Subject: Book stand for reading rooms

Hello,

We furnish reading rooms for libraries and language schools. People there translate and take notes from a book and need both hands free. We want a folding desk stand that holds an open book at a reading angle and keeps its pages open. We expect to sell 10,000 a year.

The books are up to A5 (ISO 216), so 296 x 210 mm when open. They are up to 50 mm thick when shut and weigh up to 2 kg. Thin booklets are used as well. A book should stay open wherever it is opened, and a page must turn without taking the book off the stand. Whatever holds the pages must lift with 5 N or less, and lifting it must not tip the stand at any setting.

Readers want a choice of at least four angles, from 45 degrees to the desk or flatter, up to 65 degrees or steeper. The stand must not creep down under the book.

With a book in place it may take up 350 mm of desk width and 250 mm of depth. In the evening it is folded and put on shelves with 100 mm clear between them. Staff carry several at once, so please keep each one under 1 kg.

The rooms are dry and heated, but the stands are wiped with a damp cloth. They should look at home among red-brown wooden furniture.

We can pay about 9 euros each, packed, at this volume. How and where they are made is up to you.

Kind regards

## Design

## Two worst cases at opposite ends

An open A5 book sets the board's size: 300 wide and 230 mm high covers it. The heaviest book weighs 20 N. I size the stand for 30 N, which leaves something for a resting hand.

The two ends of the tilt range ask for different things. At the flattest setting the book leans hardest on whatever holds the board up. At the steepest it is nearest to falling forward, just when a reader pulls on the page holder.

## Holding the tilt by shape

A friction hinge is the simplest to use. At 41 degrees the book's centre is 74 mm behind the foot, on a span of 188 mm, so the rear support carries 30 x 74 / 188 = 12 N. That support is 159 mm behind the hinge pin, which makes 1.9 N m for the hinge to hold for years without creeping. At 9 euros for the whole stand I rule it out.

A prop dropped into a groove holds by shape. Its legs pass 85 mm from the pin, so they carry 12 x 159 / 85 = 22 N, or about 27 N with the board's own weight. The thrust points down and rearward, so more load seats the bar harder against the groove's rear wall.

The grooves could be in the board or in the base. A 5.5 mm groove would leave 3.5 mm of the 9 mm board. In a 15 mm base it leaves 9.5 mm, so the grooves go there and the prop swings on the board.

## Four angles from one triangle

The base is hinged 40 mm above the board's foot. The stand then rests on that foot and on the base's rear edge, and much of the book's weight goes straight to the desk. With the hinge at the foot itself, the board would hang on short screws.

The prop swings 86 mm above the pin and has 102 mm legs. Four grooves, 21.5 mm apart, set the board at about 66, 58, 50 and 41 degrees to the desk.

The prop is 5 mm wire bent to a U. Its crossbar overhangs the 75 mm base by 22.5 mm on each side, so the stress is 13.5 x 22.5 / 12.3 = 25 MPa, against a yield of 355. The legs stand 115 mm apart inside, so the base folds between them.

## Staying upright at 66 degrees

A square foot would rest on its rear edge, 9 x sin 66 = 8.2 mm behind the front one. Bevelled 24 degrees, the foot lies flat at this setting and bears out to its front edge. The bevel stops 1.5 mm short of the ledge screws' heads.

A 50 mm book open at its middle has its centre 121 mm up the board and about 13 mm in front of it. That is 121 x cos 66.5 - 13 x sin 66.5 = 36 mm behind the front edge, or 0.72 N m at 20 N. The board adds about 0.24 N m. Lifting a page holder to 50 mm takes 4.3 N, 117 mm up, or 0.50 N m.

A fifth groove, at 75 degrees, would leave 0.35 + 0.15 = 0.50 N m, all of which that lift would use up. A 30 mm book of 1.2 kg, opened at its first pages, would leave 0.34 N m there, against about 0.35 for lifting the holder on its thick side. The brief is content with 65 degrees, so I stop at 66.

## Arms that are their own springs

Fixed pegs cannot press both a booklet and a 25 mm stack. A rigid finger with a wound spring can, but it adds a spring and a knuckle on each side. I make each arm one strip of spring steel, 7 x 0.61 mm, which bows over the page and touches it only with an upturned heel.

Over a free length of 106 mm its rate is 3EI/L³ = 0.069 N/mm. The arm is formed so that its heel would lie 12 mm behind the board's face. It therefore presses the bare board with 0.8 N and a 25 mm stack with 2.5 N. Lifted to 50 mm it takes 4.3 N and about 1,040 MPa, so it needs hard strip with a yield near 1,400.

The heel lands near mid-height of an A5 page, 15 mm inside its fore edge. Each arm reaches 113 mm from a pivot 114 mm off centre, so the two park along the ledge without crossing.

## A swivel that stays where it is left

A wood screw alone would loosen as the arm turns. The arm's eye therefore turns on a headed pivot body, whose shoulder is screwed solid onto a washer. The spigot's length alone squeezes two small disc springs by 0.4 mm, to about 55 N. The springs slip first where their bores meet, so the friction is 55 x 0.12 x (2.6 + 3.6) = 41 N mm, over fifteen times the arm's weight moment. A knurled tail takes it into the ledge.

## How deep the ledge should be

The arms start at the ledge's front edge, so its depth limits the stack they can pass. A 50 mm ledge would take any opening of the thickest book. The same arm would then rest on the stack with 4.3 N and pass 5 N when lifted another 11 mm. I choose 29 mm, enough for half of that book.

Three 3 x 30 screws hold the ledge from behind. With 30 N at its front edge they share 30 x 29 / 7.5 = 116 N, or 39 N each.

## Boards and fittings at 10,000 a year

Solid hardwood would suit the rooms, but the price points to MDF bought with a wood-grain face. ABS tape, 1 mm thick, covers the visible edges, and varnish seals the grooves and sawn ends.

The boards are sawn, drilled and routed. The edge tape wants generous corners: 20 mm on board and base, 15 on the ledge. The base is grooved after taping, through board and tape together, with grooves open at both ends. The board's pilots are blind and drilled from the rear, and the ledge covers its three through holes.

The wire is bent in one plane with one radius and nickel plated. Saddles from a progressive die hold its tips. The arms are blanked and formed from hard strip, with bend radii of at least four thicknesses. The pivot bodies are cold headed.

Hinge, screws, washers, disc springs and tape are bought. The 60 x 60 mm butt hinge is screwed on flat, with no recess to cut.

## Order of assembly

The boards are taped, and the grooves and pivot seats are cut. The ledge is screwed to the board. Arm, disc springs and washer are threaded on each pivot body, which is pressed into the ledge and screwed. The prop is laid on the board and its keepers are screwed over the tips. The hinge goes on the board, then on the base, opened wide for the driver.

## Check against the brief

**Angles:** met, with four from 41 to 66 degrees. **Creep:** met, since the bar sits against a wall.

**Book size and mass:** met for A5 and 2 kg. **Staying open anywhere:** missed for thick books. The arms pass 29 mm, so a 50 mm book is held on both sides only near its middle, and a thicker side overhangs the ledge. Grip on thin booklets is to be tested. Before release the ledge must become 50 mm deep, with softer arms to keep the lift under 5 N. Folded, that makes 78 + 21 = 99 mm, so the arms must also park flatter to slide in under a shelf.

**Page turning:** met for stacks that the arms pass. **Lifting force:** met by calculation, 4.3 N at 50 mm.

**Tipping:** missed in part. All four settings hold with a 2 kg book. At the steepest, a 30 mm book of 1.2 kg, opened at its first pages, leaves about 0.65 N m, against 0.50 for lifting an arm to 50 mm. A light booklet leaves little more than the board's 0.24 N m there, which lifting an arm by about 18 mm uses up. That covers the small lift that a leaf needs, but at none of the four settings can an arm be lifted to 50 mm over a light booklet without a steadying hand. The arms' new stiffness has to be worked out so that such a lift doesn't tip the stand either, and their weaker grip tested on thick books. The model has none of these changes yet: it still shows the 29 mm ledge and the arms as described above.

**Desk space:** met, 300 x 216 mm, or about 225 mm deep with a 50 mm book open at its first pages. While a book is changed, the arms can swing about 75 mm past each side.

**Shelf:** met. Base, hinge and board make 30 mm, the ledge 29 and the arms up to 19, so 78 mm. **Mass:** met, about 0.8 kg.

**Damp cloth:** to be tested. **Look:** met by the wood-grain face and tape. **Price:** not costed yet; parts, labour and packing must be added up against the 9 euros before release. Faced MDF, the stock hinge and the one-piece arms serve it.

Three more weak spots stay open. Forcing the base past its wide-open stop, with an estimated 40 N at its end, strips the hinge screws, so the hinge needs bolts through board and base instead. From about 2.3 N at the heel an arm's eye tilts slightly on its springs. A 25 mm stack already exceeds that, so the pivots need stronger disc springs, with the spigot's length matched to them. Swung in from beside the board, an arm must be lifted over its edge by a finger; the buyer has still to be asked whether that suits the readers.

design.py (build123d, millimetres) builds the pieces and their assembly, and ends with product, the parts list, where each made piece names the folder of its shop programs.

FILE: design.py
"""Folding book stand: a back board with a ledge, a grooved base, a wire prop and two sprung page arms."""
from math import acos, atan2, cos, degrees, hypot, radians, sin, tan

from build123d import *


# Boards, measured over their edge bands
BAND_T, BAND_TRIM = 1, 0.5  # the tape, and the bevel that trimming it flush leaves on both rims
BACK_H, BACK_W, BACK_T, BACK_R = 230, 300, 9, 20
FOOT_BEVEL = 24  # degrees; at the steepest setting the foot lies flat and bears out to its front edge
FOOT_RISE = BACK_T * tan(radians(FOOT_BEVEL))
BASE_W, BASE_T, BASE_R = 75, 15, 20
BASE_L, BASE_MITRE = 158, 45  # its hinge end is undercut, so that it opens far past its use and meets the board 25 from the pin
LEDGE_D, LEDGE_W, LEDGE_T, LEDGE_R = 29, 262, 15, 15
LEDGE_UP = 8.5  # its middle, with screws and pivots, from the board's foot
GROOVES, GROOVE_FIRST, GROOVE_PITCH, GROOVE_W, GROOVE_DEEP = 4, 76.5, 21.5, 6, 5.5
GROOVE_XS = [GROOVE_FIRST + i * GROOVE_PITCH for i in range(GROOVES)]

# Wood screws, with 90 degree heads of twice their size, and their holes
SCREW_D, HEAD_D, PILOT_D, CLEAR_D = 3, 6, 2.1, 3.3
SHORT_SCREW, LONG_SCREW, FACE_PILOT, EDGE_PILOT = 8, 30, 7.3, 23
LEDGE_SCREW_YS = (-60, 0, 60)
PIVOT_SCREW_D, PIVOT_SCREW_L, PIVOT_PILOT_D, PIVOT_BORE = 2.5, 25, 1.8, 2.6

# Stock butt hinge 60 x 60, screwed flat on board and base
HINGE_L, LEAF_W, LEAF_T, KNUCKLE_D, PIN_D = 60, 30, 1.5, 6, 3
HINGE_UP, BASE_GAP = 40, 2  # its pin from the board's foot and from the base's end
LEAF_HOLES = [(14, y) for y in (-22, 0, 22)]

# Prop, on the wire's centre line
WIRE_D, PROP_W, PROP_R, WIRE_CHAMFER = 5, 120, 7.5, 0.5
PROP_L, PROP_TIP, BAR_PLAY = 102, 21, 0.15  # legs, tips, and the room that the crossbar takes behind it as it rises
PROP_UP = 126  # the tips sit high and the legs stand steep, so that the first groove gives only 66 degrees and a book leans well back

# Keepers
KEEPER_L, KEEPER_W, KEEPER_T, KEEPER_R, KEEPER_CORNER = 32, 12, 1.21, 1.25, 2
KEEPER_ROOM, KEEPER_PITCH, KEEPER_Y = 5.5, 21, 72.5

# Page arms and their pivots
ARM_W, ARM_T = 7, 0.61
EYE_D, EYE_BORE, NECK_R = 11, 5.5, 2  # the eye is a flat seat for a disc spring's rim
TOE, TOE_R = (3, 20), 1  # the cut end turns up, so that a smooth heel bears on page and board
ARM_LEGS = [(22, 0), (53, 20), (25, -15), (21.5, -50), TOE]  # length and slope, from the eye to the tip
ARM_RADII = [95, 3, 3, 2.5]  # inside the bow, the two knees and the heel
ARM_FLEX = 25  # degrees that the book bends the stem back; the heel presses a thin booklet with 1 N and this book with 2.5
PIVOT_Y, SPLAY = 114, 10
CAP_D, CAP_H, CAP_EDGE = 9, 2, 1.4
SPIGOT_D, SPIGOT_L, SPIGOT_ROOT = 5.1, 1.3, 0.2  # its shoulder is screwed solid on the washer, so its length alone sets the springs
TAIL_D, TAIL_L, TAIL_LEAD = 4.1, 6, 0.3  # knurled straight, to 4.25 over the crests, which key it in the ledge
SEAT_D, SEAT_DEEP, SPOT_D, SPOT_DEEP = 4, 7, 12.2, 1.2  # for the tail and for the washer
WASHER_D, WASHER_BORE, WASHER_T = 12, 4.3, 1  # ISO 7093 M4
DISC_D, DISC_BORE, DISC_T, DISC_FREE = 10, 5.2, 0.25, 0.55  # disc spring DIN 2093 C 10
DISC_H = (SPIGOT_L - ARM_T) / 2  # two in series, squeezed by 0.4 of their 0.6, press the eye with 55 N

# The open book that the stand holds
BOOK_H, BOOK_W, COVER_T, PAGE_H, PAGE_W = 228, 290, 3, 222, 140
PAGE_RISES, CROWN_Y = [(19, 33, 29), (27, 43, 39)], 35  # at fore edge, crown and gutter, for tail and head

# Ends of travel
SHUT, UNFOLDED, WIDE_OPEN = -2.15, 105, 140.3  # board to base
PROP_DOWN = 159.8  # prop to board, where the crossbar meets the unfolded base
PARKED, ASIDE = 84.2, 101.4  # an arm from upright: in to the ledge, out to the desk
BOOK_LIFT, OFF_PAGE = 120, 30  # the book clears the arms; the arms clear the book

# Holes in the boards
BASE_PILOTS = [(x - BASE_GAP, y) for x, y in LEAF_HOLES]
HINGE_PILOTS = [(HINGE_UP + x, y) for x, y in LEAF_HOLES]
KEEPER_PILOTS = [(PROP_UP + i * KEEPER_PITCH / 2, j * KEEPER_Y) for j in (-1, 1) for i in (-1, 1)]
LEDGE_HOLES = [(LEDGE_UP, y) for y in LEDGE_SCREW_YS]
LEDGE_PILOTS = [(y, -LEDGE_T / 2) for y in LEDGE_SCREW_YS]
PIVOT_HOLES = [(y, -LEDGE_T / 2) for y in (-PIVOT_Y, PIVOT_Y)]

FOOT = Plane((0, 0, -BACK_T), z_dir=(BACK_T, 0, -FOOT_RISE))
MITRE = Plane.YZ.rotated((0, -BASE_MITRE, 0))
FROM_X, ON_Z, UNDER_Z = (Align.MIN, Align.CENTER), (Align.CENTER, Align.CENTER, Align.MIN), (Align.CENTER, Align.CENTER, Align.MAX)


def outline(length, width, radius, inset=0):
    """A board's shape: square at x = 0, with two round corners at the far end."""
    with BuildSketch() as shape:
        Rectangle(length - inset, width - 2 * inset, align=FROM_X)
        fillet(shape.vertices().group_by(Axis.X)[-1], radius - inset)
    return shape.sketch


def band(length, width, radius, height):
    """Edge tape, glued over-wide round three sides of a board and trimmed flush."""
    with BuildPart() as strip:
        with BuildSketch():
            add(outline(length, width, radius))
            add(outline(length, width, radius, BAND_T), mode=Mode.SUBTRACT)
        extrude(amount=-height)
        with BuildPart(mode=Mode.INTERSECT) as trimmed:
            extrude(outline(length, width, radius), -height)
            chamfer((trimmed.edges() - trimmed.edges().group_by(Axis.X)[0]).filter_by(Plane.XY), BAND_TRIM)
    return strip.part


def make_back_board():
    with BuildPart() as board:
        extrude(outline(BACK_H, BACK_W, BACK_R, BAND_T), -BACK_T)
        split(bisect_by=FOOT)
        with Locations(HINGE_PILOTS + KEEPER_PILOTS):
            Hole(PILOT_D / 2, FACE_PILOT)
        with Locations(LEDGE_HOLES):
            CounterSinkHole(CLEAR_D / 2, HEAD_D / 2, counter_sink_angle=90)
    return board.part


def make_base():
    with BuildPart() as board:
        extrude(outline(BASE_L, BASE_W, BASE_R, BAND_T), -BASE_T)
        split(bisect_by=MITRE)
        with Locations([(x, 0) for x in GROOVE_XS]):
            Box(GROOVE_W, BASE_W, GROOVE_DEEP, align=UNDER_Z, mode=Mode.SUBTRACT)
        with Locations(BASE_PILOTS):
            Hole(PILOT_D / 2, FACE_PILOT)
    return board.part


def make_ledge():
    with BuildPart() as board:
        extrude(outline(LEDGE_D, LEDGE_W, LEDGE_R, BAND_T), -LEDGE_T)
        with Locations(Plane.YZ), Locations(LEDGE_PILOTS):
            Hole(PILOT_D / 2, EDGE_PILOT)
        with Locations(Plane.YZ.offset(LEDGE_D)), Locations(PIVOT_HOLES):
            CounterBoreHole(SEAT_D / 2, SPOT_D / 2, SPOT_DEEP, SEAT_DEEP)
            Hole(PIVOT_PILOT_D / 2, EDGE_PILOT)
    return board.part


def make_back_band():
    with BuildPart() as strip:
        add(band(BACK_H, BACK_W, BACK_R, BACK_T))
        split(bisect_by=FOOT)
    return strip.part


def make_base_band():
    with BuildPart() as strip:
        add(band(BASE_L, BASE_W, BASE_R, BASE_T))
        split(bisect_by=MITRE)
        with Locations([(x, 0) for x in GROOVE_XS]):
            Box(GROOVE_W, BASE_W, GROOVE_DEEP, align=UNDER_Z, mode=Mode.SUBTRACT)  # cut through band and board together
    return strip.part


def make_ledge_band():
    with BuildPart() as strip:
        add(band(LEDGE_D, LEDGE_W, LEDGE_R, LEDGE_T))
        with Locations(Plane.YZ.offset(LEDGE_D)), Locations(PIVOT_HOLES):
            Hole(SPOT_D / 2, SPOT_DEEP)  # spot-faced through the band: the washers lie on the board itself
    return strip.part


def make_prop():
    """A U of wire; its tips point outward along the Y axis, about which it swings."""
    half = [(0, PROP_W / 2 + PROP_TIP), (0, PROP_W / 2), (PROP_L, PROP_W / 2)]
    with BuildPart() as prop:
        with BuildLine():
            FilletPolyline([(x, -y) for x, y in half] + half[::-1], radius=PROP_R)
        with BuildSketch(Plane.XZ.offset(PROP_W / 2 + PROP_TIP)):
            Circle(WIRE_D / 2)
        sweep()
        chamfer(prop.faces().filter_by(GeomType.PLANE).edges(), WIRE_CHAMFER)
    return prop.part


def make_keeper():
    """A saddle over one tip of the prop."""
    with BuildPart() as keeper:
        with BuildSketch(Plane.XZ) as section:
            Rectangle(KEEPER_L, KEEPER_T, align=(Align.CENTER, Align.MIN))
            Rectangle(KEEPER_ROOM + 2 * KEEPER_T, KEEPER_ROOM + KEEPER_T, align=(Align.CENTER, Align.MIN))
            Rectangle(KEEPER_ROOM, 2 * KEEPER_ROOM, mode=Mode.SUBTRACT)
            for heights, radius in (((KEEPER_T, KEEPER_ROOM), KEEPER_R), ((0, KEEPER_ROOM + KEEPER_T), KEEPER_R + KEEPER_T)):
                fillet([v for v in section.vertices() for h in heights if abs(v.X) < KEEPER_ROOM and abs(v.Y - h) < 0.01], radius)
        extrude(amount=KEEPER_W / 2, both=True)
        uprights = keeper.edges().filter_by(Axis.Z).group_by(Axis.X)
        fillet(uprights[0] + uprights[-1], KEEPER_CORNER)
        with GridLocations(KEEPER_PITCH, 0, 2, 1):
            Hole(CLEAR_D / 2)
    return keeper.part


def make_page_arm():
    """A leaf spring, bowed as it sits on the book."""
    corners = [Vector(0, ARM_T / 2)]
    for length, slope in ARM_LEGS:
        corners.append(corners[-1] + Vector(length, 0).rotate(Axis.Z, slope))
    with BuildPart() as arm:
        with BuildLine(Plane.XZ):
            FilletPolyline([(c.X, c.Y) for c in corners], radius=[r + ARM_T / 2 for r in ARM_RADII])
        with BuildSketch(Plane.YZ):
            Rectangle(ARM_W, ARM_T, align=(Align.CENTER, Align.MIN))
        sweep()
        fillet(arm.faces().sort_by(Axis.X)[-1].edges().filter_by(Plane.XZ), TOE_R)
        Cylinder(EYE_D / 2, ARM_T, align=ON_Z)
        fillet(arm.edges().filter_by(Axis.Z).filter_by_position(Axis.X, 0, EYE_D / 2), NECK_R)
        Hole(EYE_BORE / 2)
    return arm.part


def make_pivot_body():
    """A domed cap over the arm's eye, a shouldered spigot on which the eye turns, and a knurled tail."""
    with BuildPart() as body:
        Cylinder(CAP_D / 2, CAP_H, align=ON_Z)
        fillet(body.edges().sort_by(Axis.Z)[-1], CAP_EDGE)
        Cylinder(SPIGOT_D / 2, SPIGOT_L, align=UNDER_Z)
        fillet(body.edges(Select.LAST).sort_by(Axis.Z)[-1], SPIGOT_ROOT)
        Cylinder(TAIL_D / 2, SPIGOT_L + TAIL_L, align=UNDER_Z)
        chamfer(body.edges().sort_by(Axis.Z)[0], TAIL_LEAD)
        with Locations((0, 0, CAP_H)):
            CounterSinkHole(PIVOT_BORE / 2, PIVOT_SCREW_D, counter_sink_angle=90)
    return body.part


def make_hinge_leaf(pinned):
    """One leaf about the pin's axis, Y: three knuckles and the pin, or the two knuckles between them."""
    pitch, count = HINGE_L / 5, 3 if pinned else 2
    with BuildPart() as leaf:
        with BuildSketch(Plane.XZ):
            Circle(KNUCKLE_D / 2)
            with Locations((0, (LEAF_T - KNUCKLE_D) / 2)):
                Rectangle(LEAF_W, LEAF_T, align=FROM_X)
        extrude(amount=HINGE_L / 2, both=True)
        with GridLocations(0, 2 * pitch, 1, 5 - count):
            Box(KNUCKLE_D + 1, pitch + 0.2, KNUCKLE_D + 1, mode=Mode.SUBTRACT)
        if pinned:
            Cylinder(PIN_D / 2, HINGE_L, rotation=(90, 0, 0))
        else:
            Cylinder(PIN_D / 2 + 0.05, HINGE_L, rotation=(90, 0, 0), mode=Mode.SUBTRACT)
        with Locations([(x, y, LEAF_T - KNUCKLE_D / 2) for x, y in LEAF_HOLES]):
            CounterSinkHole(CLEAR_D / 2, HEAD_D / 2, counter_sink_angle=90)
    return leaf.part


def make_wood_screw(d, length):
    with BuildPart() as screw:
        with BuildSketch(Plane.XZ):
            Polygon((0, 0), (0, -length), (0.1, -length), (d / 2, 1.2 * d - length), (d / 2, -d / 2), (d, 0), align=None)
        revolve()
        with PolarLocations(0, 2, angular_range=180):
            Box(d, 0.7, 1.2, align=UNDER_Z, mode=Mode.SUBTRACT)  # cross recess
    return screw.part


def make_pan_screw(length):
    r, head, high = SCREW_D / 2, 2.85, 2.5
    with BuildPart() as screw:
        with BuildSketch(Plane.XZ):
            Polygon((0, high), (0, -length), (0.3, -length), (r, 0.8 * SCREW_D - length), (r, 0), (head, 0), (head, 1.4), (1.9, high), align=None)
        revolve()
        with Locations((0, 0, high)), PolarLocations(0, 2, angular_range=180):
            Box(SCREW_D, 0.7, 1.5, align=UNDER_Z, mode=Mode.SUBTRACT)  # cross recess
    return screw.part


def make_washer():
    with BuildPart() as washer:
        Cylinder(WASHER_D / 2, WASHER_T, align=ON_Z)
        Hole(WASHER_BORE / 2)
    return washer.part


def make_disc_spring():
    """A pair meets at the bores, in the plane z = 0; their rims bear on the washer and on the arm's eye."""
    with BuildPart() as disc:
        with BuildSketch(Plane.XZ):
            Polygon((DISC_BORE / 2, 0), (DISC_D / 2, DISC_H - DISC_T), (DISC_D / 2, DISC_H), (DISC_BORE / 2, DISC_T), align=None)
        revolve()
    return disc.part


def make_book_cover():
    with BuildPart() as cover:
        Box(COVER_T, BOOK_W, BOOK_H, align=(Align.MIN, Align.CENTER, Align.CENTER))
    return cover.part


def make_book_pages():
    """Two stacks of leaves that arch beside the gutter, more at the head than at the tail."""
    with BuildPart() as pages:
        for z, (edge, crown, gutter) in zip((-PAGE_H / 2, PAGE_H / 2), PAGE_RISES):
            with BuildSketch(Plane.XY.offset(z)):
                with BuildLine():
                    Polyline((gutter, 0), (COVER_T, 0), (COVER_T, PAGE_W), (edge, PAGE_W))
                    TangentArc((crown, CROWN_Y), (edge, PAGE_W), tangent=(0, 1))
                    TangentArc((crown, CROWN_Y), (gutter, 0), tangent=(0, -1))
                make_face()
        loft(ruled=True)
        mirror(about=Plane.XZ)
    return pages.part


def setting(groove_x, depth=GROOVE_DEEP):
    """The angles from the board to the base and to the prop, with the crossbar so deep in that groove, at its rear wall."""
    bar = (BASE_GAP + groove_x + (GROOVE_W - WIRE_D) / 2 - BAR_PLAY, depth + (KNUCKLE_D - WIRE_D) / 2)
    tip = (PROP_UP - HINGE_UP, (KNUCKLE_D - WIRE_D) / 2)
    a, d = hypot(*tip), hypot(*bar)
    to_bar = acos((a**2 + d**2 - PROP_L**2) / (2 * a * d)) - atan2(tip[1], tip[0])
    return degrees(to_bar - atan2(bar[1], bar[0])), degrees(atan2(d * sin(to_bar) + tip[1], d * cos(to_bar) - tip[0]))


def lean(opening):
    """The board's angle to the desk: the stand rests on the board's foot and on the base's rear edge."""
    heel = Vector(HINGE_UP, KNUCKLE_D / 2) + Vector(BASE_GAP + BASE_L - BAND_TRIM, BASE_T + KNUCKLE_D / 2).rotate(Axis.Z, opening)
    return degrees(min(atan2(heel.Y, heel.X - FOOT_RISE), atan2(heel.Y + BACK_T, heel.X)))


if __name__ == "__main__":
    OPENING, SWING = setting(GROOVE_XS[1])
    LEAN = lean(OPENING)
    back_at = Rot(0, LEAN - 180, 0) * Pos(-FOOT_RISE, 0)
    hinge_at = back_at * Pos(HINGE_UP, 0, KNUCKLE_D / 2)
    leaf_at = hinge_at * Rot(0, -OPENING, 0) * Rot(180, 0, 0)
    base_at = leaf_at * Pos(BASE_GAP, 0, -KNUCKLE_D / 2)
    prop_at = back_at * Pos(PROP_UP, 0, WIRE_D / 2) * Rot(0, -SWING, 0)
    ledge_at = back_at * Pos(LEDGE_UP + LEDGE_T / 2, 0, -BACK_T) * Rot(0, 90, 0)
    book_at = ledge_at * Pos(0, 0, BOOK_H / 2)
    pivots = [back_at * Pos(LEDGE_UP, s * PIVOT_Y, SPOT_DEEP - BACK_T - LEDGE_D) * Rot(0, 0, s * SPLAY) * Rot(180, 0, 0) for s in (-1, 1)]
    eyes = [at * Pos(0, 0, WASHER_T + 2 * DISC_H) for at in pivots]
    keeper, arm, pivot_body = make_keeper(), make_page_arm(), make_pivot_body()
    short_screw, long_screw = make_wood_screw(SCREW_D, SHORT_SCREW), make_wood_screw(SCREW_D, LONG_SCREW)
    pivot_screw, pan_screw = make_wood_screw(PIVOT_SCREW_D, PIVOT_SCREW_L), make_pan_screw(SHORT_SCREW)

    assembly = Compound(children=[
        base_at * make_base(),  # Base-1
        base_at * make_base_band(),  # Base band-1
        back_at * make_back_board(),  # Back board-1
        back_at * make_back_band(),  # Back band-1
        ledge_at * make_ledge(),  # Ledge-1
        ledge_at * make_ledge_band(),  # Ledge band-1
        *[back_at * Pos(x, y) * long_screw for x, y in LEDGE_HOLES],  # Ledge screw
        leaf_at * make_hinge_leaf(pinned=True),  # Hinge base leaf-1
        hinge_at * make_hinge_leaf(pinned=False),  # Hinge board leaf-1
        *[base_at * Pos(x, y, LEAF_T) * short_screw for x, y in BASE_PILOTS],  # Hinge screw
        *[back_at * Pos(x, y, LEAF_T) * short_screw for x, y in HINGE_PILOTS],  # Hinge screw
        prop_at * make_prop(),  # Wire prop-1
        *[back_at * Pos(PROP_UP, s * KEEPER_Y) * keeper for s in (-1, 1)],  # Keeper
        *[back_at * Pos(x, y, KEEPER_T) * pan_screw for x, y in KEEPER_PILOTS],  # Keeper screw
        *[at * make_washer() for at in pivots],  # Washer
        *[at * Pos(0, 0, WASHER_T + DISC_H) * Rot(flip, 0, 0) * make_disc_spring() for flip in (180, 0) for at in pivots],  # Disc spring
        *[at * arm for at in eyes],  # Page arm
        *[at * Pos(0, 0, ARM_T) * pivot_body for at in eyes],  # Pivot body
        *[at * Pos(0, 0, ARM_T + CAP_H) * pivot_screw for at in eyes],  # Pivot screw
        book_at * make_book_cover(),  # Book cover-1
        book_at * make_book_pages(),  # Book pages-1
    ])

    def copies(name, *numbers):
        return [f"{name}-{n}" for n in numbers]

    def arms(angle):
        return {"left swivel": angle, "right swivel": angle}

    def reset(start, end):
        """The board is tipped forward, the prop swung from one groove to another, and the board let back."""
        way = [setting(GROOVE_XS[start], -WIRE_D), setting(GROOVE_XS[end], -WIRE_D), setting(GROOVE_XS[end])]
        return [{"move": {"tilt": opening - OPENING, "swing": SWING - swing}, "seconds": 0.5} for opening, swing in way]

    def holder(n):
        """Arm, springs and washer are threaded on the pivot body, which is then pressed into the ledge."""
        stack = [f"Page arm-{n}", *copies("Disc spring", n + 2, n), f"Washer-{n}"]
        return [{"group": f"holder {n}", "steps": [{"put": [f"Pivot body-{n}"]}, *[{"put": [copy], "from": -FRONT, "travel": 15} for copy in stack]]},
                {"put": [f"@holder {n}"], "from": FRONT, "travel": 20}]

    ACROSS, UP, FRONT, ALONG_BASE, OVER_BASE = (0, 1, 0), Plane(ledge_at).z_dir, Plane(ledge_at).x_dir, Plane(base_at).x_dir, Plane(base_at).z_dir

    product = {
        "name": "Folding book stand",
        "yearly": 10000,
        "pieces": {
            # The MDF is bought faced with wood grain; grooves and sawn ends are only varnished
            "Back board": {"folder": "back_board", "material": "MDF", "finish": "mahogany"},
            "Base": {"folder": "base", "material": "MDF", "finish": "mahogany"},
            "Ledge": {"folder": "ledge", "material": "MDF", "finish": "mahogany"},
            "Back band": {"bought": "edge tape 1 x 12, 760 off the roll", "material": "ABS", "finish": "mahogany"},
            "Base band": {"bought": "edge tape 1 x 19, 400 off the roll", "material": "ABS", "finish": "mahogany"},
            "Ledge band": {"bought": "edge tape 1 x 19, 330 off the roll", "material": "ABS", "finish": "mahogany"},
            "Wire prop": {"folder": "wire_prop", "material": "mild steel S235", "finish": "nickel"},  # bright drawn, to a yield of 355 MPa
            "Keeper": {"folder": "keeper", "material": "steel DC01", "finish": "zinc steel"},
            "Page arm": {"folder": "page_arm", "material": "spring steel", "finish": "blackened steel", "flexible": True},
            "Pivot body": {"folder": "pivot_body", "material": "cold-heading steel C10C", "finish": "blackened steel"},
            "Hinge base leaf": {"bought": "steel butt hinge 60 x 60 x 1.5", "material": "steel", "finish": "zinc steel"},
            "Hinge board leaf": {"bought": "steel butt hinge 60 x 60 x 1.5", "material": "steel", "finish": "zinc steel"},
            "Hinge screw": {"bought": f"WOOD {SCREW_D}x{SHORT_SCREW}"},
            "Keeper screw": {"bought": f"TAPPING {SCREW_D}x{SHORT_SCREW}"},
            "Ledge screw": {"bought": f"WOOD {SCREW_D}x{LONG_SCREW}"},
            "Pivot screw": {"bought": f"WOOD {PIVOT_SCREW_D}x{PIVOT_SCREW_L}", "finish": "blackened steel"},
            "Washer": {"bought": "large washer ISO 7093 M4", "material": "steel", "finish": "blackened steel"},
            "Disc spring": {"bought": f"disc spring DIN 2093 C {DISC_D} x {DISC_BORE} x {DISC_T}, free height {DISC_FREE}", "material": "spring steel", "finish": "blackened steel"},
            "Book cover": {"bought": "hardback book", "material": "card", "finish": "#45303a paint", "grams": 150, "prop": True},
            "Book pages": {"bought": "hardback book", "material": "paper", "finish": "#dccfa8 paint", "grams": 1250, "prop": True},
        },

        "bodies": {
            "base": ["Base-1"],
            "back": ["Back board-1", "Back band-1", "Ledge-1", "Ledge band-1", "Hinge board leaf-1", *copies("Hinge screw", 4, 5, 6),
                     *copies("Ledge screw", 1, 2, 3), *copies("Keeper", 1, 2), *copies("Keeper screw", 1, 2, 3, 4),
                     *copies("Washer", 1, 2), *copies("Disc spring", 1, 2, 3, 4), *copies("Pivot body", 1, 2), *copies("Pivot screw", 1, 2)],
            "prop": ["Wire prop-1"],
            "left arm": ["Page arm-1"],
            "right arm": ["Page arm-2"],
            "book": ["Book cover-1", "Book pages-1"],
        },
        "joins": [["Base band-1", "Base-1", "glue"], ["Back band-1", "Back board-1", "glue"], ["Ledge band-1", "Ledge-1", "glue"],
                  ["Pivot body-1", "Ledge-1", "press"], ["Pivot body-2", "Ledge-1", "press"]],

        "joints": [
            # Tilt and swing are lifted only to fold; between grooves they move together and the stand stays on the desk
            {"name": "tilt", "type": "hinge", "on": "base", "moves": "back", "at": hinge_at.position, "axis": ACROSS,
             "range": [SHUT - OPENING, WIDE_OPEN - OPENING], "after": {"swing": SWING}, "holds_by": ["Wire prop-1", "Base-1"], "lifted": True},
            {"name": "swing", "type": "hinge", "on": "back", "moves": "prop", "at": prop_at.position, "axis": ACROSS,
             "range": [SWING - PROP_DOWN, SWING], "after": {"tilt": UNFOLDED - OPENING}, "holds_by": ["Wire prop-1", "Base-1"], "lifted": True},
            # Outward an arm has no stop but the desk; held in the air it turns on
            {"name": "left swivel", "type": "hinge", "on": "back", "moves": "left arm", "at": eyes[0].position, "axis": FRONT,
             "range": [-PARKED - SPLAY, ASIDE - SPLAY], "after": {"book": BOOK_LIFT}, "holds_by": ["Disc spring-3", "Page arm-1"]},
            {"name": "right swivel", "type": "hinge", "on": "back", "moves": "right arm", "at": eyes[1].position, "axis": -FRONT,
             "range": [-PARKED - SPLAY, ASIDE - SPLAY], "after": {"book": BOOK_LIFT}, "holds_by": ["Disc spring-4", "Page arm-2"]},
            # The book has no track: it is set on the ledge, and the arms are lifted onto its pages
            {"name": "book", "type": "slide", "on": "back", "moves": "book", "at": book_at.position, "axis": UP,
             "range": [0, BOOK_LIFT], "after": arms(OFF_PAGE), "lifts_off": True, "comes_out": True},
        ],
        "stops": [
            {"joint": "tilt", "at": SHUT - OPENING, "between": ["Back board-1", "Base-1"]},
            {"joint": "tilt", "at": WIDE_OPEN - OPENING, "between": ["Back board-1", "Base-1"]},
            {"joint": "swing", "at": SWING, "between": ["Wire prop-1", "Back board-1"]},
            {"joint": "left swivel", "at": -PARKED - SPLAY, "between": ["Page arm-1", "Ledge-1"]},
            {"joint": "right swivel", "at": -PARKED - SPLAY, "between": ["Page arm-2", "Ledge-1"]},
            {"joint": "book", "at": 0, "between": ["Book cover-1", "Ledge-1"]},
        ],
        "followers": [{"joint": "tilt", "between": ["Wire prop-1", "Base-1"], "toward": -1}],  # the board falls back until the prop lands
        "bends": [["Page arm-1", "Book pages-1"], ["Page arm-2", "Book pages-1"]],
        "order": [
            {"put": ["Back board-1"]},
            {"put": ["Back band-1"], "from": UP, "travel": 250},
            {"group": "ledge", "steps": [{"put": ["Ledge-1"]}, {"put": ["Ledge band-1"], "from": FRONT, "travel": 40}]},
            {"put": ["@ledge"], "from": FRONT, "travel": 30},
            {"put": copies("Ledge screw", 1, 2, 3), "from": -FRONT, "travel": 40},
            *holder(1),
            *holder(2),
            {"put": copies("Pivot screw", 1, 2), "from": FRONT, "travel": 40},
            {"put": ["Wire prop-1"], "from": -FRONT, "travel": 30},
            {"put": copies("Keeper", 1, 2), "from": -FRONT, "travel": 20},
            {"put": copies("Keeper screw", 1, 2, 3, 4), "from": -FRONT, "travel": 20},
            {"put": ["Hinge base leaf-1", "Hinge board leaf-1"], "from": -FRONT, "travel": 15},
            {"put": copies("Hinge screw", 4, 5, 6), "from": -FRONT, "travel": 10},
            {"group": "base", "steps": [{"put": ["Base-1"]}, {"put": ["Base band-1"], "from": ALONG_BASE, "travel": 180}]},
            {"put": ["@base"], "from": -OVER_BASE, "travel": 40},
            {"put": copies("Hinge screw", 1, 2, 3), "from": OVER_BASE, "travel": 10},  # driven with the hinge wide open and the prop folded
            {"put": ["Book cover-1", "Book pages-1"], "from": UP, "travel": 240},
        ],
        "show": [
            *reset(1, 2),
            *reset(2, 1),
            {"move": arms(OFF_PAGE), "seconds": 0.4},
            {"move": {"book": BOOK_LIFT}, "seconds": 0.5},
            {"move": arms(-PARKED - SPLAY), "seconds": 0.8},
            {"move": arms(OFF_PAGE), "seconds": 0.8},
            {"move": {"book": 0}, "seconds": 0.5},
            {"move": arms(0), "seconds": 0.4},
        ],
        "carries": [{"on": ["Back board-1", "Ledge-1"], "newtons": 30}],
        "tolerances": {"Pivot body": {"datums": [(CAP_D / 2 - 1, 0, 0)], "features": [{"at": ((SPIGOT_D + TAIL_D) / 4, 0, -SPIGOT_L), "place": 0.1}]}},
        "spec": {"size": [None, BACK_W, None], "grams": 800, "loads": [{"on": "Ledge-1", "newtons": 30, "way": -UP}]},  # grams without the book
    }
